Guest houses and village shops want a vintage-style roadster bicycle: upright, with one gear. Guests borrow it, staff run errands on it, and between rides it stands at the door with a sign hung from its frame. It lives outdoors all year, is ridden in ordinary clothes, and is looked after by people with spanners and an oil can.

It needs two independent hand brakes, a covered chain, mudguards, a carrier, a built-in lock and a stand. The rider must be able to coast.

Local repairers must be able to fit their usual spares: 40-635 wire-bead tyres (710 mm outside) on ISO 5775 straight-side seats, 30.5 mm between flanges; 1/2 × 1/8 in chain; and inch cycle threads (bracket and freewheel 1.37 in × 24 tpi, headset 1 in × 24 tpi, pedals 9/16 in × 20 tpi).

The maker is a metalworking bicycle factory. It has no rolls for profiling steel strip and no machine for tapering tube.

| Target | Value |
|---|---|
| Volume | 100,000 a year |
| Factory cost | €110 at most |
| Mass, with sign | 27 kg at most |
| Width | 600 mm at most |
| Load without yielding: saddle, with carrier | 1,000 N and 250 N |
| Load without yielding: one pedal | 1,000 N |
| Load without yielding: both grips, fore and aft | 200 N each |
| Travel per crank turn | 5.3 to 6.6 m |
| Lowest pedal, held level, above ground | 90 mm at least |
| Force on each rim, 180 N at the middle of the lever's grip | 600 N at least |
| Steering each way, brakes off | 45° at least |
| Saddle height adjustment | 100 mm at least |
| Rear tyre off the ground when parked | 40 mm at least |
| Sign | 350 × 160 mm at least |

# The design

**What the rider does to the machine**

1. *Pedal load.* With 178 mm cranks, 1,000 N on a pedal gives 178 N·m. The 48-tooth chainwheel has a 97 mm pitch radius, so the chain pulls 178 / 0.097 = 1,830 N.

2. *Front wheel load.* Braking apart, the worst case is a rider standing on the forward pedal. The rear axle is 508 mm behind the bracket and the wheelbase is 1,185 mm, so the front wheel carries 1,000 × (508 + 178) / 1,185 = 580 N.

**An upright frame that can be mended**

3. *Steel.* An aluminium tube of the same wall would need about 41 mm diameter to match the bending stiffness of a 28.6 mm steel one. That loses the vintage look and adds heat treatment after welding. The 27 kg limit leaves room for steel, and the cost aim favours it.

4. *Brazed sockets.* Butt-welded tubes need shaped ends. Forged lugs with bored sockets take tubes sawn square and hold them in line for brazing. The down tube is 28.6 × 1.2 mm S355. Under the 580 N wheel load the top tube pushes forward with about 580 × 677 / 518 = 760 N. That leaves 580 × 0.238 − 760 × 0.071 = 84 N·m at the down tube's head end. Even 100 N·m gives only 100,000 / 678 = 148 MPa, plus 9 MPa of tension.

5. *Long and relaxed.* Head and seat tubes both lean at 67.5°. The long wheelbase leaves 118 mm from the forward pedal's axle to the front mudguard, which is room for a shoe. The bracket sits 300 mm up.

6. *Gear.* 48:18 gives 0.710 × π × 48/18 = 5.95 m a turn. A 16-tooth sprocket gives 6.69 m, over the limit. A 20-tooth one gives 5.35 m, barely inside.

**Brakes that stand in the rain**

7. *Rods.* Cables are easier to route, but their sheaths hold water and their strands fray. Steel rods with pinned eyes need only oil and a spanner, and they suit the style.

8. *Leverage.* The hand pulls 146.5 mm from the lever's pivot, and the rod acts at 32.4 mm. So 180 N becomes 180 × 146.5 / 32.4, about 815 N, at the front stirrup. A 45 mm rod arm would give only about 585 N.

9. *Rear run.* The rod must pass the steering and reach the rear wheel, so two bell cranks turn the pull along the down tube and then back under the bracket. Their arms pass the pull on almost unchanged: 20/17 × 21/24.4 = 1.01, for about 825 N before friction. A 27 mm arm in place of the 21 mm one would add 1.3 and promise 1,060 N, but the long linkage flexes, and the lever would reach the grip just short of 180 N, or sooner as the blocks wear. With the shorter arm the lever brings new blocks to the rim in 4.4° instead of 5.6°. The pull rod hangs in a swivel, so it can rock as the bar turns.

**Steering and fork**

10. *Blades.* With no tapering machine, the blades keep one round section, 22.2 × 1.6 mm. At the crown each sees 580 × 207 / 2 / 499 = 120 MPa.

11. *Column.* A liner brazed into the column's foot raises its section modulus there from 636 to about 1,070 mm³, without thickening the threaded top.

12. *Bar and stop.* The bar sweeps back to the upright rider and stays about 540 mm wide over the grips. Pulling both grips bends the stem by 400 × 200 / 499 = 160 MPa. Turning it also draws on the rear brake's pull rod, by a length that grows with 1 − cos of the lock. With bell cranks that add 1.3, the brake would come on at about 60°, where 1 − cos is 0.5, and the rods would bind. With 1.01 that starts at about 52°, where it is 0.5 × 1.01 / 1.3 = 0.39. So a 16 mm peg, forged under the bottom head lug, ends the lock first. Its centre is 31.6 mm behind the steering axis and the side of the crown's web 13.1 mm from it, so they meet where the cosine is (13.1 + 8) / 31.6 = 0.67, at 48°. Turning the bar against it with 100 N on each grip, 250 mm out, presses the two together with 50,000 / 23.5 = 2,130 N and bends the peg by 2,130 × 29 / 402 = 154 MPa.

**Wheels without steel strip rolls**

13. *Rims.* The shop can't profile steel strip, so the rims are an extruded 6061-T6 section, rolled to a hoop and welded. A 6 mm well gives the unstretching tyre beads the slack to cross the flange. The rear wheel, which carries more, has 40 spokes against 32.

**Clean trousers, parking and saddle**

14. *Chain case.* A one-piece case would trap the wheel. This one has a separate tail, which slides on from behind, and a screwed disc at the crank.

15. *Stand.* A side prop leaves the rear wheel on the ground. A tube loop under the axle lifts it, and swings 10° past vertical, or about 7° once the bicycle is tipped forward on it, so that the weight holds it down. Springs hold it at either end.

16. *Seat bolt.* One M8 bolt closes the seat lug and holds the stays and carrier. It saves parts, but the stays and carrier are loose while the saddle is being moved.

17. *Pillar.* It is 25.4 × 1.6 mm. Fully raised, with the load over the rear springs, it sees 1,000 × 70 / 670 = 104 MPa, and 65 mm stays in the frame. The pillar still needs a mark for that depth, which isn't in the model yet.

**Making 100,000 a year**

- Lugs, bracket shell, crown and cranks: forged, then bored or drilled. Forging asks for draft and round edges.
- Straight tubes: sawn; the head tube and column are also turned. Stays, blades, bar, carrier and stand: bent, with ends pressed flat where they bolt on.
- Plates, bell cranks and chainwheel: blanked from strip, with webs no thinner than the sheet.
- Bearing races: formed or turned in 16MnCr5, case-hardened and ground, with open tracks. The spindle, in 42CrMo4, has its own tracks induction-hardened.
- Mudguards and case: drawn from 0.61 mm DC01. Guard edges are trimmed in the die, since there are no rolls to curl them. The thin edge left can cut, so it must be deburred before painting.
- Saddle top and grips: injection moulded. Brake blocks and pedal rubbers: pressed.
- Frame parts are painted, bright parts plated and rims anodised.

**Bought**

Tyres, tubes, rim tapes, chain, balls, nipples, ring lock, spring and grooved pins, mudguard rivets, axle nuts and standard fasteners.

**Order of assembly**

1. Braze the frame, fork and handlebar; weld the carrier and small brackets; finish them.
2. Build wheels, freewheel, pedals, saddle and stand on benches.
3. Press in the head cups. Fit seat stays, lock, rear mudguard, rear stirrup, rear wheel and shoes.
4. Fit the case, bracket bearings, cranks and chain, then the case tail.
5. Fit chain adjusters, stand, pillar and carrier.
6. Fit the fork with its stirrup and rod, then the front mudguard, front wheel and shoes.
7. Fit the handlebar, bell cranks and remaining rods; set the brakes.
8. Fit pedals, saddle and sign.

**Check against the brief**

| Target | Verdict |
|---|---|
| Volume | Met: dies and forging suit 100,000 a year |
| Cost | Not costed: €110 stays open until parts and labour are priced. Served by plain steel tube, untapered blades, and pieces used in several places: head cup, case tail half, ferrule, one lever spring |
| Mass | Met: 23.7 kg against 27 |
| Width | Met: about 540 mm against 600 |
| Saddle and carrier load | To be tested; estimates are about 120 MPa in the frame and 160 MPa in the saddle's cross plate against 355, and 60 MPa in the carrier against 235 |
| Pedal load | To be tested. The pedal axle sees 51,000 / 198 = 257 MPa at its thread relief; the spindle sees 178,000 / 780 = 228 MPa in torsion together with 86,500 / 390 = 222 MPa in bending, before its cotter notches, where the weaker section must be worked out first |
| Grip load | To be tested; 160 MPa in the stem against 355 |
| Travel per turn | Met: 5.95 m, within 5.3 to 6.6 |
| Pedal clearance | Met: 107 mm under the level pedal's plates, against 90 |
| Rim force | To be tested for flex and friction; the leverage gives 815 N front and about 825 N rear, against 600. Beside its outer eye the 9.5 mm lever sees 295 MPa in bending and 155 in torsion, about 400 together, so its C45 must be cold-drawn, not normalised (340) |
| Steering | 48° each way as drawn, where the stop ends it, against 45. Peg and web 1.2 mm too close would miss that, so the forging drawings must set a tighter tolerance |
| Saddle adjustment | Met: 113 mm against 100 |
| Tyre lift | Met: 58 mm against 40 |
| Sign | Met: 405 × 188 mm against 350 × 160 |
| Spares | Met: the tyre seats, chain and threads are the ones named |
| Brakes, lock, coasting | Met: each lever has its own rods and shoes; a ring lock and a freewheel are fitted |
| Outdoors all year | Open: the stand and saddle springs are only blackened and need a zinc-flake coat; paint and plating need a salt-spray test |

Trade-offs, of which I accept only the last:

- The rear linkage is long and flexes, so block wear may still bring its lever to the grip before 180 N. Only a trial of the rear brake with worn blocks can settle that, and it holds up release.
- The stand plates slide on from behind the axle, so the stand must come off before the rear wheel.

design.py (build123d, millimetres) builds the pieces and their assembly, and ends with product, the parts list, where each made piece names the folder of its shop programs. Its other words: bodies: what moves as one, the first standing still; joins: how the copies of a body hold; joints: a tree, each at 0 in the pose drawn; stops: copies that meet at the end of a range; loops: pins that close a linkage; couples: gears, screws, belts and cables; followers: pushed along until they touch; rolls: how it runs on the floor; springs: their two ends; order: each copy with the way it comes from, and how far; show: about six seconds of the product at work; along: threaded on before the wire is fixed; seat: steadied by a rider; carries: the load of its use; yearly: how many are made in a year; spec: the ratings, loads, sizes and flows of such a product. Part 1 of 4:

FILE: design.py
"""Single-speed steel roadster with rod brakes, full chain case, carrier, stand and a hanging sign.

Pieces are laid out in side view: X along the piece, Y a quarter turn anticlockwise, Z to the rider's left.
"""

from collections import namedtuple
from math import acos, asin, atan2, cos, degrees, pi, radians, sin, sqrt, tan

from build123d import *


Bore = namedtuple("Bore", "at along d depth pitch ream", defaults=(0, False))
Thread = namedtuple("Thread", "d pitch start end male left", defaults=(True, False))
Balls = namedtuple("Balls", "d count r")
Tube = namedtuple("Tube", "d wall length")
Bent = namedtuple("Bent", "path d wall flats holes wide", defaults=(0, (0, 0), (), 0))  # wide: flat bar, d thick
X, Y, Z = Vector(1, 0, 0), Vector(0, 1, 0), Vector(0, 0, 1)
FLIP = Rot(180, 0, 0)
BASE = (Align.CENTER, Align.CENTER, Align.MIN)


def ray(length, angle, z=0):
    return Vector(length * cos(radians(angle)), length * sin(radians(angle)), z)


def bearing(v):
    return degrees(atan2(v.Y, v.X))


def side(point, angle=0):
    """The place of a side-view point, with X at that angle above the rearward level."""
    return Rot(90, 0, 0) * Pos(point) * Rot(0, 0, angle)


def seen_from(frame, place):
    return (frame.inverse() * place).position


def stay_at(frame, knees, plane):
    """Where the run between a stay's knees crosses the YZ plane of another frame."""
    a, b = (seen_from(plane, frame * Pos(knee)) for knee in knees)
    return a + (b - a) * (a.X / (a.X - b.X))


def route(radius, *corners):
    return Wire(FilletPolyline(*corners, radius=radius).edges())


def eyed(r, *corners):
    """A wire's centre line: a round eye about the origin, a neck onto the X axis, then the corners."""
    neck = degrees(acos(WIRE_BEND / (r + WIRE_BEND)))
    with BuildLine() as line:
        eye = CenterArc((0, 0), r, -22, -248 - neck)
        throat = JernArc(eye @ 1, eye % 1, WIRE_BEND, neck)
        FilletPolyline(throat @ 1, *corners, radius=WIRE_BEND) if corners[1:] else Line(throat @ 1, *corners)
    return line.wire()


def room(balls):
    return balls.d / 2 + 0.05


def cup_track(balls, z=0, way=1):
    """The rounded corner of a cup that opens toward way, for balls centred at z."""
    return balls.r + room(balls), z - way * room(balls), balls.d / 2 + 0.15


def cone_track(balls, z=0, way=1):
    return balls.r - room(balls), z + way * room(balls), balls.d / 2 + 0.15


def cup(balls, mouth, bore):
    """A cup's inside, from its mouth to its bore."""
    r, z, _ = corner = cup_track(balls)
    return [(r, mouth), corner, (bore, z)]


def cone(balls, nose, rim):
    """A cone's outside, from its nose to the rim of its shoulder."""
    r, z, _ = corner = cone_track(balls)
    return [(r, nose), corner, (rim, z)]


def screwed_end(thread):
    """A thread and its relief, under a shoulder at the origin."""
    r, root = thread.d / 2, thread.d / 2 - 0.65 * thread.pitch
    return [(0, thread.start), (r, thread.start), (r, thread.end), (root, thread.end), (root, 0)]


# Standard threads (diameter, pitch)
BRACKET_THREAD = (34.8, 1.058)  # 1.37 in x 24 tpi, bracket and freewheel
HEAD_THREAD = (25.4, 1.058)  # 1 in x 24 tpi
PEDAL_THREAD = (14.29, 1.27)  # 9/16 in x 20 tpi
REAR_THREAD = (9.525, 0.977)  # 3/8 in x 26 tpi
FRONT_THREAD = (7.938, 0.977)  # 5/16 in x 26 tpi
SPOKE_THREAD = (2.3, 0.454)  # 14 G x 56 tpi
HEX_HEADS = {5: (8, 3.5), 6: (10, 4), 8: (13, 5.3)}  # ISO 4017: across flats, high
TAPPING = (5.5, 2.4, 2.3)  # ISO 7049 ST2.9: head, high, point
LOCK_NUTS = {4: (7, 3.2, 5), 5: (8, 4.7, 6.2), 6: (10, 5.2, 7), 8: (13, 6.8, 9.2)}  # across flats, hexagon, high
WASHER, WAVE = 1.6, 0.5  # ISO 7089, M6 and M8; DIN 137 pressed flat

# Gauges, walls, draft and interference
SKIN, SHEET, PLATE, HEAVY, THICK = 0.61, 1.9, 2.66, 3.04, 3.42
WALL, WIRE, ROD, WIRE_BEND, DRAFT, TIGHT = 1.2, 4, 5, 6, 7, 0.06
SLOPE = tan(radians(DRAFT))

# Main geometry
WHEEL_R, WHEELBASE, DROP, TOP_HEIGHT, FORK_OFFSET = 355, 1185, 55, 818, 70
HEAD_ANGLE, DOWN_ANGLE, STAY_ANGLE = 67.5, 134.5, 5  # the seat tube is parallel to the head
CHAIN_PITCH, LINKS, BIG_TEETH, SMALL_TEETH, CHAINLINE = 12.7, 114, 48, 18, 45.5  # 1/2 x 1/8 in chain
FREE_LINKS = LINKS - (BIG_TEETH + SMALL_TEETH) / 2
CENTRES = CHAIN_PITCH / 4 * (FREE_LINKS + sqrt(FREE_LINKS**2 - 2 * ((BIG_TEETH - SMALL_TEETH) / pi) ** 2))
DRIVE_ANGLE = degrees(asin(DROP / CENTRES))
BRACKET_AT = Vector(0, WHEEL_R - DROP)
REAR_AT = BRACKET_AT + ray(CENTRES, DRIVE_ANGLE)
FRONT_AT = REAR_AT - X * WHEELBASE
BRACKET, SEAT, DOWN, STAY, DRIVE = (side(BRACKET_AT, a) for a in (0, HEAD_ANGLE, DOWN_ANGLE, STAY_ANGLE, DRIVE_ANGLE))
FRONT, REAR, END = side(FRONT_AT), side(REAR_AT), side(REAR_AT, DRIVE_ANGLE)
HEAD = side(FRONT_AT, HEAD_ANGLE) * Pos(0, -FORK_OFFSET)
SEAT_JOINT, TOP_JOINT = ((TOP_HEIGHT - axis.position.Z) / sin(radians(HEAD_ANGLE)) for axis in (SEAT, HEAD))
LOW_JOINT = seen_from(DOWN, HEAD).Y / sin(radians(DOWN_ANGLE - HEAD_ANGLE))
SEAT_LUG, TOP_LUG, LOW_LUG = SEAT * Pos(SEAT_JOINT, 0), HEAD * Pos(TOP_JOINT, 0), HEAD * Pos(LOW_JOINT, 0)

# Ball rings
HEAD_BALLS, BRACKET_BALLS, PEDAL_BALLS = Balls(3.175, 30, 17), Balls(6.35, 11, 11.5), Balls(3.175, 14, 7.7)
FRONT_BALLS, REAR_BALLS, FREE_BALLS = Balls(4.763, 10, 8), Balls(6.35, 9, 9.6), Balls(3.175, 36, 27)

# Frame
INSET, SOCKET, HEAD_FOOT, HEAD_TOP, SHELL_HALF, SHELL_D = 24, 52, 417, 559, 34, 43  # INSET: from a joint's centre to its tube
HEAD_TUBE = Tube(31.75, 1.4, HEAD_TOP - HEAD_FOOT)
TOP_TUBE = Tube(25.4, WALL, (SEAT_LUG.position - TOP_LUG.position).X - 2 * INSET)
DOWN_TUBE = Tube(28.575, WALL, seen_from(DOWN, LOW_LUG).X - 2 * INSET)
SEAT_TUBE = Tube(28.575, 1.4, SEAT_JOINT - 2 * INSET)
HEAD_SEAT = 15  # 30.0 mm headset cup seat
HEAD_TUBE_PROFILE = [(HEAD_SEAT, 0), (HEAD_TUBE.d / 2, 0), (HEAD_TUBE.d / 2, HEAD_TUBE.length), (HEAD_SEAT, HEAD_TUBE.length),
                     (HEAD_SEAT, HEAD_TUBE.length - 12), (HEAD_TUBE.d / 2 - HEAD_TUBE.wall, HEAD_TUBE.length - 13),
                     (HEAD_TUBE.d / 2 - HEAD_TUBE.wall, 13), (HEAD_SEAT, 12)]
LOW_ANGLE = DOWN_ANGLE - 180 - HEAD_ANGLE
UPPER_PIVOT, LOWER_PIVOT = Vector(3, 4, 25), Vector(-12, -31, 5)  # bell cranks
PEG_AT, PEG_FOOT, PEG_D = -31.6, -61, 16  # the steering stop, which the fork crown's web meets
EAR, SLIT_AT, SLIT_D, SLIT = Vector(-6, -21, 18), (6, -34), 63, 2
STAY_ROOT, STAY_D = Vector(26, 0, 19), 19.05
INCH_BORE, MAIN_BORE, STAY_BORE = 25.5, 25.4 * 73 / 64, 25.4 * 49 / 64


def socket(angle, d, depth=SOCKET - 4):
    return Bore(ray(SOCKET, angle), ray(-1, angle), d, depth)


TOP_LUG_HOLES = [socket(0, 32, 2 * SOCKET), socket(-HEAD_ANGLE, INCH_BORE)]
LOW_LUG_HOLES = [socket(0, 32, 2 * SOCKET), socket(LOW_ANGLE, MAIN_BORE), Bore(UPPER_PIVOT, -Z, 5, 13, 0.8)]
SEAT_LUG_HOLES = [socket(180, MAIN_BORE, SOCKET - INSET), socket(0, INCH_BORE, 2 * SOCKET),
                  socket(180 - HEAD_ANGLE, INCH_BORE, SOCKET - INSET), Bore(EAR, -Z, 8.4, 2 * EAR.Z)]
SHELL_HOLES = [*(socket(angle, MAIN_BORE, SOCKET - INSET) for angle in (HEAD_ANGLE, DOWN_ANGLE)), Bore(LOWER_PIVOT, -Z, 5, 13, 0.8),
               *(Bore(ray(SOCKET, STAY_ANGLE, s * STAY_ROOT.Z), ray(-1, STAY_ANGLE), STAY_BORE, SOCKET - STAY_ROOT.X) for s in (1, -1)),
               socket(HEAD_ANGLE, 8, 38), Bore(ray(27, -75), ray(-1, -75), 8, 13)]  # the last two drain the seat tube

# Rear triangle
END_Z, END_T, JAW, AXLE_SLOT, AXLE_TRAVEL = 58, 6.35, 24, 9.7, 8  # 116 mm between the rear ends
STAY_Z = END_Z + END_T + WALL
STAY_KNEES = Vector(90, 0, STAY_ROOT.Z), Vector(350, 0, STAY_Z)
CHAIN_STAY = Bent(route(60, STAY_ROOT, *STAY_KNEES, (478, 0, STAY_Z)), STAY_D, WALL, (0, 28))
SEAT_BOLT = SEAT_LUG * Pos(EAR.X, EAR.Y)
STRUT_ANGLE, STRUT_TOP, STRUT_FOOT = bearing(seen_from(REAR, SEAT_BOLT)), seen_from(REAR, SEAT_BOLT).length, 36
STRUT = side(REAR_AT, STRUT_ANGLE)
STRUT_EYE = ray(STRUT_FOOT, STRUT_ANGLE - DRIVE_ANGLE)
STRUT_KNEES = Vector(230, 0, STAY_Z), Vector(STRUT_TOP - 50, 0, EAR.Z + WALL)
LOCK_BOLT, LOCK_BOSS, FERRULE = X * WHEEL_R + stay_at(STRUT, STRUT_KNEES, STRUT * Pos(WHEEL_R, 0)), 5.5, Tube(7.938, 1.2, 17)
SEAT_STAY = Bent(route(50, (STRUT_FOOT - 11, 0, STAY_Z), *STRUT_KNEES, (STRUT_TOP + 12, 0, EAR.Z + WALL)), 15.875, WALL, (44, 35),
                 [((STRUT_FOOT, 0, STAY_Z), Z, 6.4), (LOCK_BOLT, Y, 8.1), ((STRUT_TOP, 0, EAR.Z + WALL), Z, 8.4)])
ADJUSTER = Bent(eyed(7, (40, 0)), WIRE)
ADJUSTER_Z = END_Z + END_T + WIRE / 2

# Fork and headset
CROWN_AT, CROWN_TOP, BLADE_Z, BLADE_TOP, FORK_SLOT = 390, 407, 44, 393, 8.1
BLADE_KNEE, BLADE_EYE = Vector(78, 0), Vector(0, FORK_OFFSET)
TIP_ANGLE = bearing(BLADE_EYE - BLADE_KNEE)
# The blade keeps one round section instead of tapering
BLADE = Bent(route(140, (BLADE_TOP, 0), BLADE_KNEE, BLADE_EYE + ray(12, TIP_ANGLE)), 22.225, 1.6, (0, 34), [(BLADE_EYE, Z, FORK_SLOT)])
FORK_Z = BLADE_Z - BLADE.wall
COLUMN_FOOT, COLUMN, COLUMN_BORE, CROWN_SEAT = 389, 198, 11.2, 13.5  # 27.0 mm crown race seat
LINER = Tube(22.225, 1.6, 100)  # brazed into the column's foot
COLUMN_PROFILE = [(COLUMN_BORE, 0), (12.7, 0), (12.7, COLUMN - 0.7), (12, COLUMN), (COLUMN_BORE, COLUMN)]
COLLAR = [(0, CROWN_TOP - CROWN_AT), (CROWN_SEAT, CROWN_TOP - CROWN_AT), (CROWN_SEAT, 21.5), (13.2, 22), (0, 22)]
CUP_BACK, RACE_TOP = 5.5, 10
LOW_RACE, TOP_RACE = HEAD_FOOT - CUP_BACK, HEAD_TOP + CUP_BACK
HEAD_CUP = [(13.6, -15), (14.6, -15), (HEAD_SEAT + TIGHT / 2, -14), (HEAD_SEAT + TIGHT / 2, -CUP_BACK), (18, -CUP_BACK), (21, -2.5), (21, 1.2),
            *cup(HEAD_BALLS, 1.2, 13.6)]
CROWN_RACE = [(CROWN_SEAT - TIGHT / 2, -1), *cone(HEAD_BALLS, -1, 20), (20, 3), (18, LOW_RACE - CROWN_TOP), (CROWN_SEAT + 0.4, LOW_RACE - CROWN_TOP),
              (CROWN_SEAT - TIGHT / 2, 3.8)]
HEAD_NUT, HEAD_NUT_HIGH = 32, 10
SCREWED_RACE = [(12.7, -1), *cone(HEAD_BALLS, -1, 20), (20, 5), (HEAD_NUT / 2, 5), (HEAD_NUT / 2, RACE_TOP), (12.7, RACE_TOP)]

# Mudguards: 57 x 26 mm section; the edges are trimmed in the die instead of rolled
GUARD_R, GUARD_HALF, GUARD_DEEP = 383, 28.5, 26
FRONT_GUARD, REAR_GUARD, FRONT_STAY_ANGLE, REAR_STAY_ANGLE = (-30, 85), (10, 184), -9, 26
RIVET_R = GUARD_R - GUARD_DEEP + 5
GUARD_TILT = degrees(asin(FORK_OFFSET / GUARD_R))
GUARD_SEAT = Pos(0, 0, sqrt(GUARD_R**2 - FORK_OFFSET**2) - CROWN_AT) * Rot(GUARD_TILT, 0, 0)
FRONT_SCREWS, REAR_SCREWS = [HEAD_ANGLE - GUARD_TILT], [STRUT_ANGLE, 180]
CROWN_HOLES = [Bore(Z * COLLAR[-1][1], -Z, INCH_BORE, CROWN_AT + COLLAR[-1][1] - COLUMN_FOOT),
               *(Bore((s * BLADE_Z, 0, -18), Z, 22.5, BLADE_TOP - CROWN_AT + 18) for s in (1, -1)),
               Bore(GUARD_SEAT.position, GUARD_SEAT.z_axis.direction, 5, 12, 0.8)]

# Handlebar
BAR_AT, STEM, STEM_TOP, STEM_SLIT, LUG_TOP, LUG_HALF = Vector(725, 24), Tube(22.225, 1.6, 205), -12, 35, 12, 15
BAR, STEM_FOOT = HEAD * Pos(BAR_AT), BAR_AT.X + STEM_TOP - STEM.length
EYE_ANGLE, EYE_REACH, EYES_Z = 120, 30, (32, 100, -32, -100)
BAR_CORNERS = [Vector(0, 0, 125), Vector(62, -55, 232), Vector(62, -178, 258)]
HANDLEBAR = Bent(route(50, *[(p.X, p.Y, -p.Z) for p in BAR_CORNERS[::-1]], *BAR_CORNERS), 22.225, 1.6)
CRADLE_D, CRADLE_ANGLE = 22.5, 30
BAR_LUG_HOLES = [Bore((-36, -BAR_AT.Y), X, 22.5, 36 + STEM_TOP), Bore((LUG_TOP + 2, -BAR_AT.Y), -X, 8.4, 24)]
EXPANDER = [(4, -8), (10.5, -8), (STEM.d / 2 - STEM.wall, 0), (8.5, 8), (4, 8)]
EXPANDER_BOLT, GRIP_LENGTH = 240, 95
GRIP = [(10.85, -GRIP_LENGTH), (14.5, -GRIP_LENGTH), (13.5, 3, 3), (0, 3), (0, 0), (10.85, 0)]

# Rod brakes
LEVER = BAR * Pos(ray(EYE_REACH, EYE_ANGLE))
LEVER_D, ARM_Z, ARM_T, PIN_ANGLE = 9.525, 20, 8, 103
LEVER_CORNERS = [(0, 0, 6.4), (0, 0, 150), (22, -105, 238), (10, -188, 255)]
LEFT_LEVER, RIGHT_LEVER = (Bent(route(50, *[(x, y, s * z) for x, y, z in LEVER_CORNERS]), LEVER_D, holes=[(Z * s * ARM_Z, ray(1, PIN_ANGLE), 4)])
                           for s in (1, -1))
TOE, HORN, HORN_R = Vector(-13, -32), 22, 3.5  # the horn rests on the bar when the brake is off
HORN_ANGLE = EYE_ANGLE - 180 + degrees(acos((HORN**2 + EYE_REACH**2 - (HANDLEBAR.d / 2 + HORN_R) ** 2) / (2 * HORN * EYE_REACH)))
SPRING_EYE = ray(15, bearing(TOE))
ARM_HOLES = [Bore(ray(9, PIN_ANGLE), ray(-1, PIN_ANGLE), 4, 24), Bore(TOE + Z * ARM_T / 2, -Z, 5, ARM_T + 2, 0.8)]
COIL_WIRE, COIL_R, COIL_PITCH, COIL_Z, COIL_LEG, COIL_BEND = 1.4, 6.3, 1.6, 7.6, 24, 2.8
COIL_IN = EYE_ANGLE - degrees(asin((COIL_R + COIL_WIRE / 2 + 14 + (LUG_HALF - COIL_Z) * SLOPE) / EYE_REACH))
COIL_OUT = bearing(TOE) + degrees(asin(COIL_R / SPRING_EYE.length))
COIL_WRAP = 720 + (COIL_OUT - COIL_IN) % 360
EYE_R, EYE_FOOT = 7.5, 8  # from the bar's centre
EYE_POST = [(0, EYE_FOOT), (EYE_R, EYE_FOOT), (EYE_R, EYE_REACH + 8.5, 4), (0, EYE_REACH + 8.5)]
EYE_HOLES = [Bore((0, EYE_R, z), -Y, d, 2 * EYE_R + 1) for z, d in ((0, CRADLE_D), (EYE_REACH, 9.9))]
BRAKE_GAP, SHOE_R, SHOE_FLOOR, SHOE_TAB, SHOE_LEG, BLOCK_LONG, BLOCK_Z = 2.5, 285, 297, 5, (32, 20), 40, (6, 17)
LEG_Z, LEG_T, LEG_WIDE, LEG_END, GUIDE_AT, SLEEVE, SLEEVE_D = 25.5, 6.35, 12.7, 274, 307, 40, 7.938  # the guides lie in line with the drag
LIFT_ANGLE, PULL_ANGLE = HEAD_ANGLE - 2, 189
FRONT_OFFSET, REAR_OFFSET = -seen_from(side(FRONT_AT, LIFT_ANGLE), LEVER * Pos(TOE)).Y, -28
FRONT_PULL, REAR_PULL = side(FRONT_AT, LIFT_ANGLE) * Pos(0, -FRONT_OFFSET), side(REAR_AT, PULL_ANGLE) * Pos(0, -REAR_OFFSET)
FRONT_ARCH, REAR_ARCH = 391, 369
ROD_FLAT, ROD_TIP, ROD_EYE, ROD_OFF = 20, 8, 6.8, 2.2  # ROD_OFF: from its plate to a rod's middle
UPPER_CRANK, LOWER_CRANK = LOW_LUG * Pos(UPPER_PIVOT + Z * 0.1), BRACKET * Pos(LOWER_PIVOT + Z * 0.1)
FRONT_EYE = seen_from(FRONT_PULL, LEVER * Pos(TOE - Z * (ARM_Z + ARM_T / 2 + ROD_OFF)))
LINK_END = Vector(531, 0, LOWER_PIVOT.Z + 0.1 - ROD_OFF)


def sleeve_foot(arch, eye):
    """The sleeve stands off centre, its mouth on the line of the pull, so that both blocks press alike."""
    return Vector(arch + LEG_T / 2, 0, round(eye.Z * (arch + LEG_T / 2 + SLEEVE - GUIDE_AT) / (eye.X - GUIDE_AT)))


def stirrup(offset, sleeve, *corners):
    half = [(LEG_END, LEG_Z), *corners]
    holes = [((sqrt(SHOE_R**2 - offset**2), s * LEG_Z), Y, 5.3) for s in (1, -1)] + [((half[-1][0], sleeve.Z), X, 5.3)]
    return Bent(route(14, *half, *[(x, -y) for x, y in half[::-1]]), LEG_T, holes=holes, wide=LEG_WIDE)


def stirrup_rod(sleeve, eye):
    path = route(20, sleeve + X * (SLEEVE - 10), sleeve + X * (SLEEVE + 16), eye - X * 24, eye + X * ROD_TIP)
    return Bent(path, ROD, flats=(0, ROD_FLAT), holes=[(eye, Z, ROD_EYE)])


FRONT_SLEEVE, REAR_SLEEVE = sleeve_foot(FRONT_ARCH, FRONT_EYE), sleeve_foot(REAR_ARCH, LINK_END)
FRONT_STIRRUP = stirrup(FRONT_OFFSET, FRONT_SLEEVE, (325, LEG_Z), (350, 33.5), (FRONT_ARCH, 33.5))
REAR_STIRRUP = stirrup(REAR_OFFSET, REAR_SLEEVE, (REAR_ARCH, LEG_Z))
FRONT_ROD, LINK = stirrup_rod(FRONT_SLEEVE, FRONT_EYE), stirrup_rod(REAR_SLEEVE, LINK_END)
SLEEVE_HOLES = [Bore((0, 0, 0), Z, ROD, 12, 0.8), Bore(Z * SLEEVE, -Z, ROD, 17, 0.8)]
UPPER_IN, UPPER_OUT = Vector(6, 20), ray(17, LOW_ANGLE - 90)
LOWER_IN, LOWER_OUT = ray(21, DOWN_ANGLE + 90), seen_from(LOWER_CRANK, REAR_PULL * Pos(LINK_END + Z * ROD_OFF))
SWIVEL_D, SWIVEL_EYE, TONGUE, TONGUE_WIDE, TONGUE_FROM = 9, 11, 4, 10, 5  # the pull rod rocks in the tongue as the bar steers
SWIVEL_PLAY = 1.4
SWIVEL_FOOT, SWIVEL_COLLAR = -0.1, 3.5  # the bell crank runs between the collar and a washer riveted to the foot
SWIVEL_TAIL = SWIVEL_FOOT - WASHER
SWIVEL = [(0, SWIVEL_TAIL - 1.2), (4.5, SWIVEL_TAIL - 1.2, 1), (4.5, SWIVEL_TAIL), (3.15, SWIVEL_TAIL), (3.15, SWIVEL_FOOT),
          (SWIVEL_D / 2, SWIVEL_FOOT), (SWIVEL_D / 2, SWIVEL_COLLAR), (6.5, SWIVEL_COLLAR), (6.5, TONGUE_FROM, 0.5),
          (TONGUE_WIDE / 2, TONGUE_FROM), (TONGUE_WIDE / 2, 17, 0.5), (0, 17)]
SWIVEL_HOLES = [Bore((TONGUE / 2, 0, SWIVEL_EYE), -X, 6.4, TONGUE + 1)]
PULL_TOP, PULL_FOOT = LEVER * Pos(TOE + Z * (ARM_Z + ARM_T / 2 + ROD_OFF)), UPPER_CRANK * Pos(UPPER_IN + Z * SWIVEL_EYE)
PULL_EYE = seen_from(PULL_FOOT, PULL_TOP)
PULL_ROD = Bent(route(20, X * -20, X * 26, PULL_EYE - X * 24, PULL_EYE + X * ROD_TIP), ROD, flats=(0, ROD_FLAT), holes=[(PULL_EYE, Z, ROD_EYE)])

LONG_FOOT, LONG_TOP = LOWER_CRANK * Pos(LOWER_IN + Z * (THICK + ROD_OFF)), UPPER_CRANK * Pos(UPPER_OUT + Z * (THICK + ROD_OFF))
LONG = LONG_FOOT * Rot(0, 0, bearing(seen_from(LONG_FOOT, LONG_TOP)))
LONG_EYE = seen_from(LONG, LONG_TOP)
LONG_ROD = Bent(route(20, X * -ROD_TIP, X * 24, LONG_EYE - X * 24, LONG_EYE + X * ROD_TIP), ROD, flats=(ROD_FLAT, ROD_FLAT),
                holes=[((0, 0, 0), Z, ROD_EYE), (LONG_EYE, Z, ROD_EYE)])
PIN_THREAD, PIVOT_THREAD, PIVOT_HOLE, PIN_HOLE, DRIVER_SLOT = Thread(5, 0.8, -10.5, -1.2), Thread(5, 0.8, -8, -1.2), 7, 5.1, 1.2
LINK_PIN = [*screwed_end(PIN_THREAD), (3.15, 0), (3.15, 2 * ROD_OFF), (4.75, 2 * ROD_OFF), (4.75, 7.2, 0.8), (0, 7.2)]

PIVOT_SCREW = [*screwed_end(PIVOT_THREAD), (3.4, 0), (3.4, THICK + 0.3), (5, THICK + 0.3), (5, 11.5), (7, 11.5), (7, 14, 0.8), (0, 14)]
# A lever spring on the lower pivot's collar keeps the rear linkage taut: one leg lies on the shell, the hook behind the crank's tail
RETURN_Z, TO_SHELL = THICK + 14.5, -Vector(LOWER_PIVOT.X, LOWER_PIVOT.Y)
RETURN_SEAT = SHELL_D / 2 + (SHELL_HALF + 1 - LOWER_PIVOT.Z - RETURN_Z + COIL_Z) * SLOPE
RETURN_ANGLE = bearing(TO_SHELL) + degrees(asin((COIL_R + COIL_WIRE / 2 + RETURN_SEAT) / TO_SHELL.length)) + COIL_IN + 180
LOWER_RIM = 7.5
LOWER_TAIL = ray(16, RETURN_ANGLE - bearing(TOE) + degrees(asin((LOWER_RIM + COIL_WIRE / 2) / SPRING_EYE.length)))

# Wheels
BEAD_R, RIM_SEAT, RIM_LIP, LEDGE, WELL = 317.5, 15.25, 8, 3.5, 6  # ISO 5775 straight-side rim 635 x 30.5
NIPPLE_HOLE, NIPPLE_HEAD, VALVE_HOLE = 5.3, 3.2, 8.3
RIM_WALL, RIM_FLOOR, TYRE_HALF, TUBE_HALF = 2.25, 2.5, 20, 15
WELL_R, LIP_R = BEAD_R - WELL, BEAD_R + RIM_LIP
RIM_R = WELL_R - RIM_FLOOR
RIM_SIDE = [(RIM_R, RIM_SEAT + RIM_WALL, 0.5), (LIP_R, RIM_SEAT + RIM_WALL, 1), (LIP_R, RIM_SEAT, 1), (BEAD_R, RIM_SEAT, 0.5),
            (BEAD_R, RIM_SEAT - LEDGE, 1), (WELL_R, RIM_SEAT - LEDGE - 1, 1.5)]
RIM = RIM_SIDE + [(r, -z, round_) for r, z, round_ in RIM_SIDE[::-1]]
NIPPLE_R = WELL_R + sqrt(NIPPLE_HEAD**2 - NIPPLE_HOLE**2 / 4)
TAPE_R, TAPE_WIDE = NIPPLE_R + 1.5, 20
FLANGE_Z, SPOKE_LENGTH, ELBOW, SPOKE_HEAD, AXLE_NUT = 27, 306.5, 3.7, (4, 1.4), 8
SPOKE = Bent(route(2.2, Z * -6.6, (0, 0, 0), X * SPOKE_LENGTH), 2)
Hub = namedtuple("Hub", "spokes cross circle barrel seat balls thread race inside locknut flats axle")
FRONT_HUB = Hub(32, 3, 22, Tube(28.575, 3, 64), 12, FRONT_BALLS, FRONT_THREAD, 28, FORK_Z, 4, 13, 126)
REAR_HUB = Hub(40, 4, 28, Tube(34.925, 3.5, 82), 14.75, REAR_BALLS, REAR_THREAD, 36, END_Z, 5, 15, 182)


def hub_cup(hub):
    mouth, back = hub.barrel.length / 2 - hub.race, -room(hub.balls) - 2
    bore, r = hub.balls.r - 1.5, hub.seat + TIGHT / 2
    return [(bore, back), (r - 0.3, back), (r, back + 0.8), (r, mouth), *cup(hub.balls, mouth, bore)]


def hub_cone(hub):
    top, bore, rim = hub.inside - hub.locknut - hub.race, hub.thread[0] / 2, cup_track(hub.balls)[0] - 0.5
    return [(bore, -1.5), *cone(hub.balls, -1.5, rim), (rim, 6), (hub.flats / 2, 6), (hub.flats / 2, top), (bore, top)]


def hub_barrel(hub, nose):
    half, bore, floor = hub.barrel.length / 2, hub.barrel.d / 2 - hub.barrel.wall, hub.race + hub_cup(hub)[0][1]
    return [(hub.seat, -half), (hub.barrel.d / 2, -half), *nose, (hub.seat, half),
            (hub.seat, floor), (bore, floor), (bore, -floor), (hub.seat, -floor)]


HUB_END, BRACKET_R, RELIEF_R, RELIEF = REAR_HUB.barrel.length / 2, BRACKET_THREAD[0] / 2, 16.6, 1.6
FRONT_BARREL = hub_barrel(FRONT_HUB, [(FRONT_HUB.barrel.d / 2, FRONT_HUB.barrel.length / 2)])
REAR_BARREL = hub_barrel(REAR_HUB, [(REAR_HUB.barrel.d / 2, 29), (BRACKET_R, 30), (BRACKET_R, HUB_END - 0.7), (BRACKET_R - 0.7, HUB_END)])

# Freewheel, about the chain line
LAND, RATCHET_TEETH, RATCHET_TOOTH = 1.9, 18, [(27, 24.3), (25, 27.6), (25, 29)]  # radius, angle
FREE_RACE, FREE_SEAT, FREE_TOP, REMOVER = LAND + room(FREE_BALLS), HUB_END - CHAINLINE, 8, 2
FREE_CUP, FREE_CONE = cup_track(FREE_BALLS, FREE_RACE), cone_track(FREE_BALLS, FREE_RACE)
FREE_BODY = [(BRACKET_R, -14), (20.5, -14), (20.5, -7.5), (28.2, -7.5), (28.2, -FREE_CONE[1]), cone_track(FREE_BALLS, -FREE_RACE, -1),
             (FREE_CONE[0], -2.4), (24.6, -2.4), (24.6, LAND), (RELIEF_R, LAND), (RELIEF_R, LAND + RELIEF), (BRACKET_R, LAND + RELIEF),
             (BRACKET_R, FREE_TOP - 0.7), (BRACKET_R - 0.7, FREE_TOP), (13.5, FREE_TOP), (13.5, FREE_SEAT), (17.6, FREE_SEAT),
             (17.6, FREE_SEAT - RELIEF), (BRACKET_R, FREE_SEAT - RELIEF)]
FREE_COVER = [(BRACKET_R, LAND), (24.6, LAND), (24.6, 2.4), (FREE_CONE[0], 2.4), FREE_CONE,
              (28.2, FREE_CONE[1]), (28.2, FREE_TOP), (BRACKET_R, FREE_TOP)]
COVER_HOLES = [Bore((s * 21.5, 0, FREE_TOP), -Z, 3.5, 3) for s in (1, -1)]
SPROCKET_R, SPROCKET_HALF = 39.5, 6
SPROCKET_SIDE = [(SPROCKET_R, 1.45), (31, 1.45), (31, SPROCKET_HALF), (FREE_CUP[0], SPROCKET_HALF), FREE_CUP, (24.5, LAND)]
SPROCKET_BLANK = [(r, -z, *round_) for r, z, *round_ in SPROCKET_SIDE[::-1]] + SPROCKET_SIDE
HEEL, HEEL_R, PAWL_ANGLE, POCKET_D, POCKET_FAN, POCKET_FLOOR = X * 21.3, 2.7, 68, 5.556, (80, 55, 30), -1.75
PAWLS = [Rot(0, 0, a) * Pos(HEEL) * Rot(0, 0, PAWL_ANGLE) for a in (0, 180)]
PAWL_SPRING, PAWL_COIL = Pos(6.5, HEEL_R) * Rot(-90, 0, 0), Tube(2.4, 0.2, 4.5)
FREE_BODY_HOLES = [hole for pawl in PAWLS for hole in (
    Bore(pawl.position + Z * POCKET_FLOOR, -Z, 2, 3.5),
    Bore((pawl * PAWL_SPRING).position, pawl.y_axis.direction, 2.6, PAWL_COIL.length))]

# Bottom bracket (68 mm shell) and cottered cranks
CRANK_LENGTH, BRACKET_RACE, SPINDLE_R, CRANK_Z, BOSS_HALF, BOSS_WIDE, EYE_HALF = 178, 29, 7.92, (60, 70), 10, 35, 7.5
CRANK_ANGLE = DRIVE_ANGLE - 360 / BIG_TEETH
CRANK = side(BRACKET_AT, CRANK_ANGLE)
CRANKS = [CRANK * Rot(0, 0, 180) * Pos(Z * CRANK_Z[0]), CRANK * FLIP * Pos(Z * CRANK_Z[1])]
SHELL_CORE, SHELL_THREAD = 16.85, 16
CUP_SEAT, CUP_TOP, CUP_BORE, CUP_FLATS = SHELL_HALF + SKIN - BRACKET_RACE, 9.5, 8.5, 38
CUP_BODY = [(r, -z, *round_) for r, z, *round_ in [(BRACKET_R, 5.3), (16.7, 6), *cup(BRACKET_BALLS, 6, CUP_BORE)]][::-1]
FIXED_CUP = [*CUP_BODY, (BRACKET_R, CUP_SEAT - RELIEF), (RELIEF_R, CUP_SEAT - RELIEF), (RELIEF_R, CUP_SEAT), (21.5, CUP_SEAT),
             (21.5, CUP_TOP), (CUP_BORE, CUP_TOP)]
ADJUSTING_CUP = [*CUP_BODY, (BRACKET_R, CUP_TOP), (CUP_BORE, CUP_TOP)]
CUP_HOLES = [Bore((s * 12.5, 0, CUP_TOP), -Z, 3.5, 3) for s in (1, -1)]


def spindle_half(way, end):
    r, z, _ = corner = cone_track(BRACKET_BALLS, way * BRACKET_RACE, -way)
    return [(9, z - way * 4), (12, z - way * 4), (12, z), corner, (r, way * 31), (SPINDLE_R, way * 32), (SPINDLE_R, way * (end - 1)),
            (7, way * end), (0, way * end)]


SPINDLE = spindle_half(-1, CRANK_Z[1] + BOSS_HALF)[::-1] + spindle_half(1, CRANK_Z[0] + BOSS_HALF)
COTTER_OFF, COTTER_FLAT, COTTER_TAPER, COTTER_LONG, NOTCH = 8.4, 3.6, 3, 22, 11.113  # 3/8 in cotter
COTTER = [(0, -19), (4.73, -19, 1), (4.73, 9), (3, 11), (3, 26), (0, 26)]
COTTERS = [Rot(0, 0, turn) * Pos(COTTER_OFF, 0, z) * Rot(90, 0, 0) for turn, z in ((180, CRANK_Z[0]), (0, -CRANK_Z[1]))]
WEDGE = Pos(-COTTER_FLAT, 0) * Rot(0, COTTER_TAPER - 90, 0)  # the cotter's flat, Z out of it
COTTER_SEAT = BOSS_WIDE / 2 - 0.45  # the flash line is ground flat for the washer
CRANK_HOLES = [Bore((COTTER_OFF, COTTER_SEAT), -Y, 9.525, 37), Bore(Z * BOSS_HALF, -Z, 15.875, 44, ream=True),
               Bore((CRANK_LENGTH, 0, EYE_HALF), -Z, PEDAL_THREAD[0], 18, PEDAL_THREAD[1])]
SHOULDER, SPIGOT, SPIGOT_R, FLUTES, FLUTE_AT, FLUTE_D = CHAINLINE + HEAVY / 2 - CRANK_Z[1], 5.7, 13, 8, 12.8, 5.556

# Pedals, from the crank's face
PEDAL_RACES, TREAD_AT, TREAD = (11, 91), 27, 21
PEDAL_CUP = [(6.8, -3.5), (8, -3.5), (8, -6), (12.5, -6), (12.5, -1), (10.75, -1), (10.75, 4.5), (10.5, 5), *cup(PEDAL_BALLS, 5, 6.8)]
PEDAL_TUBE = Tube(15.875, 1.2, PEDAL_RACES[1] - PEDAL_RACES[0] - 7)
PEDAL_CONE = [(FRONT_THREAD[0] / 2, -1), *cone(PEDAL_BALLS, -1, 8.8), (8.8, 4), (6.5, 4), (6.5, 8), (FRONT_THREAD[0] / 2, 8)]
PEDAL_TRACK = cone_track(PEDAL_BALLS, PEDAL_RACES[0], -1)
PEDAL_END = Thread(*PEDAL_THREAD, -14, -2)
PEDAL_AXLE = [*screwed_end(PEDAL_END), (8.8, 0), (8.8, PEDAL_TRACK[1]), PEDAL_TRACK, (PEDAL_TRACK[0], 16), (5.9, 17), (4.5, 82),
              (FRONT_THREAD[0] / 2, 84), (FRONT_THREAD[0] / 2, 103.3), (3.3, 104), (0, 104)]
PEDAL_FLATS, TREAD_LONG, CAP_R, CAP_DEEP = 15, PEDAL_RACES[1] - PEDAL_RACES[0] - 2, 10.71, 14

# Chain case, along the chain
CASE_R, TAIL_R, TAIL_AT, CASE_END, TAIL_FROM, CASE_DEEP, CASE_EDGE = 120, 68, CENTRES + AXLE_TRAVEL, 472, 455, 13.5, 4
WINDOW = [(118, -52, 30), (CASE_END + 60, -14), (CASE_END + 60, 14), (118, 52, 30)]
LAP, BEAD_INSET, HATCH_R = SKIN + 0.05, 22, 103
CASE_Z, TAIL_DEEP = END_Z - SKIN, (END_Z - SHELL_HALF + SKIN) / 2 - 0.08
DISC_SCREWS, TAIL_SCREWS = [ray(108, a) for a in range(45, 360, 90)], [Vector(463, s * 30) for s in (1, -1)]
INNER_CASE_HOLES = [(X * 0, 35)]
OUTER_CASE_HOLES = [(X * 0, 2 * HATCH_R), *((at, 2.2) for at in DISC_SCREWS + TAIL_SCREWS)]
TAIL_HOLES = [(X * CENTRES + STRUT_EYE, 7), *((at, 3.2) for at in TAIL_SCREWS)]

# Stand
PLATE_Z = ADJUSTER_Z + WIRE / 2
STAND_AT, STAND_ANGLE, STAND_RANGE, STAND_D = REAR_AT + ray(50, -58), -56, (-44, 56), 19.05
STAND = side(STAND_AT, STAND_ANGLE)
STAND_LENGTH, STAND_Z = (STAND_D / 2 - STAND_AT.Y) / sin(radians(STAND_ANGLE)), PLATE_Z + THICK + 0.15 + WALL
STAND_SIDE = [(-14, STAND_Z), (150, STAND_Z), (STAND_LENGTH, 250)]
HOOK, ANCHOR = X * 115, ray(28, 180 + sum(STAND_RANGE) / 2)
STAND_LOOP = Bent(route(40, *[(x, 0, z) for x, z in STAND_SIDE], *[(x, 0, -z) for x, z in STAND_SIDE[::-1]]), STAND_D, WALL, (50, 50),
                  [(at + Z * s * STAND_Z, Z, d) for s in (1, -1) for at, d in ((X * 0, 9.2), (HOOK, 6.1))])
STAND_HALF = (pi * (STAND_D - WALL) / 2 + WALL) / 2
STOPS = [ray(20, a) + ray(STAND_HALF + 5, a + turn) for a, turn in zip(STAND_RANGE, (-90, 90))]
STOP_STUD = [(0, 0), (3, 0), (3, THICK), (5, THICK), (5, 7.5, 0.5), (0, 7.5)]
SPRING_STUD = [(0, -5.5), (3, -5.5), (3, 24), (4.5, 24), (4.5, 26, 0.5), (0, 26)]
STAND_RIVET = [(0, -2), (5, -2, 1.5), (5, 0), (3.5, 0), (3.5, THICK), (4.5, THICK), (4.5, 6.2), (7.5, 6.2), (7.5, 8.7, 1.5), (0, 8.7)]
SPRING_Z, HOOK_R = PLATE_Z + 22.7, 4.25
STAND_COIL = Tube(16, 2.5, (HOOK - ANCHOR).length + 2 * HOOK_R)

# Carrier, from the seat bolt
CARRIER = side(REAR_AT + ray(STRUT_TOP, STRUT_ANGLE), 4)
PROP_Z, LOOP_D, DECK = PLATE_Z + THICK, 12.7, -60
LOOP_Z, NOSE_Z, PROP_TOP, SLATS = PROP_Z - LOOP_D / 2, EAR.Z + 3 * WALL, Vector(359, DECK - (LOOP_D + FERRULE.d) / 2), (175, 255, 335)
LOOP_SIDE = [ray(-12, -14, NOSE_Z), ray(62, -14, NOSE_Z), Vector(125, DECK, LOOP_Z), Vector(428, DECK, LOOP_Z)]
CARRIER_LOOP = Bent(route(38, *LOOP_SIDE, *[(p.X, p.Y, -p.Z) for p in LOOP_SIDE[::-1]]), LOOP_D, WALL, (37, 37),
                    [(Z * s * NOSE_Z, Z, 8.4) for s in (1, -1)])
PROP = seen_from(REAR, CARRIER * Pos(PROP_TOP))
FRONT_EYE_Z, REAR_EYE_Z = BLADE_Z + BLADE.wall + WASHER + WIRE / 2, PROP_Z + THICK + WIRE / 2


def guard_stay(eye_z, knee):
    z = GUARD_HALF + 0.2 * WIRE - eye_z
    return Bent(eyed(7, (knee, 0), (RIVET_R - 25, 0, z), (RIVET_R + 5, 0, z)), WIRE, flats=(0, 12), holes=[((RIVET_R, 0, z), Z, 3.1)])


FRONT_STAY, REAR_STAY = guard_stay(FRONT_EYE_Z, 45), guard_stay(REAR_EYE_Z, 45)

# Saddle, from its clamp bolt, square to the pillar
CLAMP_AT, CLAMP_REACH, CLAMP_T, CLAMP_EAR, PILLAR = 615, 26, 3, 2.7, Tube(25.4, 1.6, 200)
CLAMP_WIDE, TILT, BRIDGE_T = 19.05, (-3, 7), 4.76
SADDLE = SEAT * Pos(CLAMP_AT, CLAMP_REACH) * Rot(0, 0, -90)
RAIL_Z, RAIL_HALF, NOSE_PIN, SPRING_X, SPRING_SPREAD, SADDLE_COIL = 16, 12, Vector(-160, 4), 24, 55, Tube(26, 4, 44)
SPRING_FOOT = RAIL_HALF + BRIDGE_T + 1.5
SPRING_SEAT = [(4.7, -BRIDGE_T - 1.5), (6, -BRIDGE_T - 1.5), (6, -1.5), (13, -1.5), (13, 0), (8.8, 0), (8.5, 3), (4.7, 3)]
SADDLE_PLAN = [(-194, 24, 22), (-95, 36, 160), (-10, 122, 45), (52, 100, 40), (66, 0, 250)]
SKIRT = [(-230, 8), (-135, -17, 150), (-25, -16, 45), (25, 58, 80), (100, 100)]
SADDLE_HOLES = [Bore((NOSE_PIN.X, 30, NOSE_PIN.Y), -Y, 4.9, 60)]
SPACER = Tube(15.875, 3.6, RAIL_Z - CLAMP_EAR - CLAMP_T / 2)
CLAMP_BOSS, CLAMP_SPAN = SPACER._replace(length=2 * RAIL_Z), CLAMP_REACH + CLAMP_T + (PILLAR.d + SPACER.d) / 2

# Sign
BOARD, BOARD_T, BOARD_AT, HANGER_D = (405, 188), 15, Vector(-14, 586, GUARD_HALF), 2.5
BOARD_HOLES = [Bore(Vector(s * 100, BOARD[1] / 2 - 16, BOARD_T), -Z, 8, BOARD_T) for s in (1, -1)]

THREADS = {
    "Bracket shell": [Thread(*BRACKET_THREAD, s * SHELL_HALF, s * (SHELL_HALF - SHELL_THREAD), False, s < 0) for s in (1, -1)],
    "Fixed cup": [Thread(*BRACKET_THREAD, -6, CUP_SEAT - RELIEF, left=True)],
    "Adjusting cup": [Thread(*BRACKET_THREAD, -6, 9.5)],
    "Lockring": [Thread(*BRACKET_THREAD, THICK, 0, False)],
    "Fork column": [Thread(*HEAD_THREAD, COLUMN, COLUMN - 30)],
    "Screwed race": [Thread(*HEAD_THREAD, -1, RACE_TOP, False)],
    "Head locknut": [Thread(*HEAD_THREAD, HEAD_NUT_HIGH, 0, False)],
    "Rear hub barrel": [Thread(*BRACKET_THREAD, HUB_END, 31)],
    "Freewheel body": [Thread(*BRACKET_THREAD, -14, FREE_SEAT - RELIEF, False), Thread(*BRACKET_THREAD, FREE_TOP, LAND + RELIEF, left=True)],
    "Freewheel cover": [Thread(*BRACKET_THREAD, LAND, FREE_TOP, False, True)],
    "Pedal cone": [Thread(*FRONT_THREAD, 8, -1, False)],
    "Link pin": [PIN_THREAD],
    "Pivot screw": [PIVOT_THREAD],
    "Cotter": [Thread(6, 1, 26, 14)],
    "Expander cone": [Thread(8, 1.25, 8, -8, False)],
    "Expander bolt": [Thread(8, 1.25, -EXPANDER_BOLT, 35 - EXPANDER_BOLT)],
    **{f"{hand} pedal axle": [PEDAL_END._replace(left=hand == "Left"), Thread(*FRONT_THREAD, 104, 87)] for hand in ("Left", "Right")},
    **{f"{end} axle": [Thread(*hub.thread, s * hub.axle / 2, s * (hub.race - 6)) for s in (-1, 1)]
       for end, hub in (("Front", FRONT_HUB), ("Rear", REAR_HUB))},
    **{f"{end} cone": [Thread(*hub.thread, hub_cone(hub)[-1][1], -1.5, False)] for end, hub in (("Front", FRONT_HUB), ("Rear", REAR_HUB))},
}


# Features that many pieces share

def outline(corners):
    """A closed outline through corners (x, y) or (x, y, radius)."""
    with BuildSketch() as sketch:
        Polygon(*[tuple(c)[:2] for c in corners], align=None)
        for x, y, radius in (c for c in corners if isinstance(c, tuple) and len(c) == 3):
            fillet(sketch.vertices().sort_by_distance((x, y, 0))[0], radius)
    return sketch.sketch


def link(a, ra, b, rb):
    """Two rounds and the tangents between them."""
    a, b = Vector(a), Vector(b)
    way, lean = bearing(b - a), degrees(acos((ra - rb) / (b - a).length))
    with BuildSketch() as sketch:
        with BuildLine():
            heel = ThreePointArc(a + ray(ra, way + lean), a - ray(ra, way), a + ray(ra, way - lean))
            toe = ThreePointArc(b + ray(rb, way - lean), b + ray(rb, way), b + ray(rb, way + lean))
            Line(heel @ 1, toe @ 0)
            Line(toe @ 1, heel @ 0)
        make_face()
    return sketch.sketch


def punch(d, *places):
    with Locations(*[tuple(p)[:2] for p in places]):
        Circle(d / 2, mode=Mode.SUBTRACT)


def drill(holes):
    """Holes that end in the drill's point; under a thread the core goes on for two pitches."""
    for hole in holes:
        r, core, end = hole.d / 2, (hole.d - hole.pitch) / 2, hole.depth + 2 * hole.pitch
        step = [(core, hole.depth), (core, end)] if hole.pitch else []
        tool = turned([(0, 0), (r, 0), (r, hole.depth), *step, (0, end + core * tan(radians(31)))])
        add(Plane(hole.at, z_dir=hole.along) * Rot(0, 0, 45) * tool, mode=Mode.SUBTRACT)


def turned(profile, holes=()):
    with BuildPart() as part:
        with BuildSketch(Plane.XZ):
            add(outline(profile))
        revolve(axis=Axis.Z)
        drill(holes)
    return part.part


def tube(d, wall, length):
    with BuildPart() as part:
        with BuildSketch():
            Circle(d / 2)
            punch(d - 2 * wall, (0, 0))
        extrude(amount=length)
    return part.part

def hexagon(flats, foot, top):
    with BuildPart() as part:
        with BuildSketch(Plane.XY.offset(foot)):
            RegularPolygon(flats / 2, 6, major_radius=False)
        extrude(amount=top - foot)
    return part.part


def bent(path, d, wall, flats, holes, wide):
    """Tube, rod or flat bar along its centre line, with ends pressed flat across Z, and cross holes."""
    thick, broad = (2 * wall, pi * (d - wall) / 2 + wall) if wall else (0.4 * d, 1.96 * d)
    lead, tail = (flat and (flat + 1.2 * d) / path.length for flat in flats)
    middle = path.trim(lead, 1 - tail) if any(flats) else path
    with BuildPart() as part:
        with BuildSketch(Plane(path @ lead, x_dir=Z if abs((path % lead).Z) < 1e-6 else None, z_dir=path % lead)):
            Rectangle(wide, d) if wide else Circle(d / 2)
            if wall:
                punch(d - 2 * wall, (0, 0))
        sweep(path=middle)
        for flat, tip, way in zip(flats, (path @ 0, path @ 1), (path % 0, -(path % 1))):
            if flat:
                add(Plane(tip, x_dir=Z, z_dir=way) * flattened(d, wall, flat, thick, broad))
        for at, along, size in holes:
            with Locations(Plane(at, z_dir=along)):
                Cylinder(size / 2, d + 1, mode=Mode.SUBTRACT)
    return part.part


def flattened(d, wall, flat, thick, broad):
    with BuildPart() as part:
        Box(thick, broad, flat, align=BASE)
        for skin, mode in ((0, Mode.ADD), (wall, Mode.SUBTRACT))[:1 + bool(wall)]:
            with BuildSketch(Plane.XY.offset(flat)):
                Rectangle(max(thick - 2 * skin, 0.1), broad - 2 * skin)
            with BuildSketch(Plane.XY.offset(flat + 1.2 * d)):
                Circle(d / 2 - skin)
            loft(mode=mode)
    return part.part

def boss(start, end, d, angle=0, spread=0):
    """A forged round boss in the parting plane, or twin bosses spread along Z; the ends have draft."""
    with BuildPart() as part:
        with BuildSketch(Plane.YZ.offset(start)):
            with Locations(*{(0, spread), (0, -spread)}):
                Circle(d / 2)
            if spread:
                x, y, _ = ray(d / 2, DRAFT) + Y * spread
                Polygon((x + y * SLOPE, 0), (x, y), (-x, y), (-x - y * SLOPE, 0), (-x, -y), (x, -y), align=None)
        extrude(amount=end - start)
        with BuildSketch(Plane.XZ):
            high = d + spread
            lean = high * SLOPE
            Polygon((start, 0), (start + lean, -high), (end - lean, -high), (end, 0), (end - lean, high), (start + lean, high), align=None)
        extrude(amount=d, both=True, mode=Mode.INTERSECT)
    return Rot(0, 0, angle) * part.part


def pad(d, below, above, edge=1):
    """A forged round pad along Z, d across at its farther face."""
    r = d / 2 + max(below, above) * SLOPE
    return turned([(0, -below), (r - below * SLOPE, -below, edge), (r, 0), (r - above * SLOPE, above, edge), (0, above)])


def blended(first, *others):
    with BuildPart() as part:
        add(first)
        for other in others:
            add(other)
            fillet(part.edges(Select.NEW), 2)
    return part.part


def tooth_gap(teeth):
    """Flank, roller seat and flank of a chain wheel's gap on X."""
    before, roller, after = (ray(CHAIN_PITCH / 2 / sin(pi / teeth), 360 * k / teeth) for k in (1, 0, -1))
    seat, flank, way = 4, CHAIN_PITCH - 4, 90 + 180 / teeth
    root = Edge.make_three_point_arc(roller + ray(seat, way), roller - X * seat, roller + ray(seat, -way))
    return [Edge.make_three_point_arc(*(before - ray(flank, way + a) for a in (28, 14, 0))), root,
            Edge.make_three_point_arc(*(after - ray(flank, -way - a) for a in (0, 14, 28)))]


def toothed(teeth):
    gap = tooth_gap(teeth)
    tip = Edge.make_line(gap[-1] @ 1, (gap[0] @ 0).rotate(Axis.Z, -360 / teeth))
    return -Face(Wire([edge.rotate(Axis.Z, -360 * k / teeth) for k in range(teeth) for edge in (*gap, tip)]))


# Frame: lugs are forged solid and bored

def forge_top_head_lug():
    return blended(boss(-28, 28, 36), boss(0, SOCKET, 29.5, -HEAD_ANGLE))


def forge_bottom_head_lug():
    with BuildPart() as part:
        add(blended(boss(-35, 28, 36), boss(0, SOCKET, 33, LOW_ANGLE)))
        with Locations((UPPER_PIVOT.X, UPPER_PIVOT.Y)):
            add(pad(13, 3, UPPER_PIVOT.Z))
        add(Pos(0, PEG_AT) * boss(PEG_FOOT, -20, PEG_D))
    return part.part


def forge_seat_lug():
    return blended(boss(-SOCKET, 24, 33), boss(0, SOCKET, 29.5, 180 - HEAD_ANGLE), Pos(EAR.X, EAR.Y) * pad(17, EAR.Z, EAR.Z))


def forge_bracket_shell():
    with BuildPart() as part:
        with BuildSketch():
            add(link((0, 0), 14, (LOWER_PIVOT.X, LOWER_PIVOT.Y), 7.5))
        extrude(amount=LOWER_PIVOT.Z, both=True, taper=DRAFT)
        add([pad(SHELL_D, SHELL_HALF + 1, SHELL_HALF + 1), boss(0, SOCKET, 33, HEAD_ANGLE), boss(0, SOCKET, 33, DOWN_ANGLE),
             boss(0, SOCKET, 23.5, STAY_ANGLE, STAY_ROOT.Z)])
    return part.part


def bored(forging, holes):
    with BuildPart() as part:
        add(forging)
        drill(holes)
    return part.part


def make_top_head_lug():
    return bored(forge_top_head_lug(), TOP_LUG_HOLES)


def make_bottom_head_lug():
    return bored(forge_bottom_head_lug(), LOW_LUG_HOLES)


def make_seat_lug():
    with BuildPart() as part:
        add(forge_seat_lug())
        drill(SEAT_LUG_HOLES)
        with Locations(SLIT_AT):
            Cylinder(SLIT_D / 2, SLIT, mode=Mode.SUBTRACT)
    return part.part


def make_bracket_shell():
    with BuildPart() as part:
        add(forge_bracket_shell())
        Box(4 * SOCKET, 4 * SOCKET, 2 * SHELL_HALF, mode=Mode.INTERSECT)
        Hole(SHELL_CORE)
        with Locations(*outward(SHELL_HALF - SHELL_THREAD)):
            Cylinder(BRACKET_R, SHELL_THREAD, align=BASE, mode=Mode.SUBTRACT)
        drill(SHELL_HOLES)
    return part.part


def make_head_tube():
    return turned(HEAD_TUBE_PROFILE)


def make_top_tube():
    return tube(*TOP_TUBE)


def make_down_tube():
    return tube(*DOWN_TUBE)


def make_seat_tube():
    return tube(*SEAT_TUBE)


def make_chain_stay():
    return bent(*CHAIN_STAY)


def make_seat_stay():
    return bent(*SEAT_STAY)


def make_lock_ferrule():
    return tube(*FERRULE)


def make_rear_end():
    with BuildPart() as part:
        with BuildSketch():
            add(outline([(-60, -24, 5), (JAW, -14, 3), (JAW, 14, 3), (4, 18, 8), (-6, 44, 9), (-56, 38, 8)]))
            with Locations((JAW, 0)):
                SlotCenterToCenter(2 * (JAW + AXLE_TRAVEL), AXLE_SLOT, mode=Mode.SUBTRACT)
            punch(6, STRUT_EYE)
            punch(3.2, TAIL_SCREWS[0] - X * CENTRES)
        extrude(amount=END_T)
    return part.part


def bridge(stay, d):
    """A plate notched between two stays, pierced at its origin for the mudguard's screw."""
    with BuildPart() as part:
        with BuildSketch():
            with Locations((0, stay.Y)):
                RectangleRounded(2 * stay.Z, d + 10, 1.5)
            if stay.Y > d:
                add(link((0, stay.Y), 13, (0, 0), 8))
            punch(d + 0.8, (stay.Z, stay.Y), (-stay.Z, stay.Y))
            punch(5.3, (0, 0))
        extrude(amount=PLATE)
    return part.part


def make_seat_stay_bridge():
    return bridge(stay_at(STRUT, STRUT_KNEES, STRUT * Pos(GUARD_R + PLATE / 2, 0)), SEAT_STAY.d)


def make_chain_stay_bridge():
    return bridge(stay_at(STAY, STAY_KNEES, side(REAR_AT, 180) * Pos(GUARD_R + PLATE / 2, 0)), STAY_D)


def make_chain_adjuster():
    return bent(*ADJUSTER)


def make_adjuster_cap():
    with BuildPart() as part:
        with BuildSketch():
            RectangleRounded(13.4, 26, 3)
            punch(4.3, (0, 0))
        extrude(amount=PLATE)
    return part.part


# Fork, headset and handlebar

def forge_fork_crown():
    with BuildPart() as part:
        add(pad(14, 18, 3))
        split(bisect_by=Plane(GUARD_SEAT))
        with BuildSketch():
            Rectangle(2 * BLADE_Z, 27)
        extrude(amount=9.5, both=True, taper=DRAFT)
        add(pad(32.5, 10, COLLAR[-1][1] + 1))
        with GridLocations(2 * BLADE_Z, 1, 2, 1):
            add(pad(27.5, 18, 13, 2))
    return part.part


def make_fork_crown():
    with BuildPart() as part:
        add(forge_fork_crown())
        split(bisect_by=Plane.XY.offset(COLLAR[0][1]), keep=Keep.BOTTOM)
        add(turned(COLLAR))
        drill(CROWN_HOLES)
    return part.part


def make_fork_blade():
    with BuildPart() as part:
        add(bent(*BLADE))
        with Locations(Pos(BLADE_EYE) * Rot(0, 0, TIP_ANGLE) * Pos(10, 0)):
            Box(20, FORK_SLOT, BLADE.d, mode=Mode.SUBTRACT)
    return part.part


def make_fork_column():
    return turned(COLUMN_PROFILE)


def make_column_liner():
    return tube(*LINER)


def make_head_cup():
    return turned(HEAD_CUP)


def make_crown_race():
    return turned(CROWN_RACE)


def make_screwed_race():
    return spanner_cone(SCREWED_RACE)
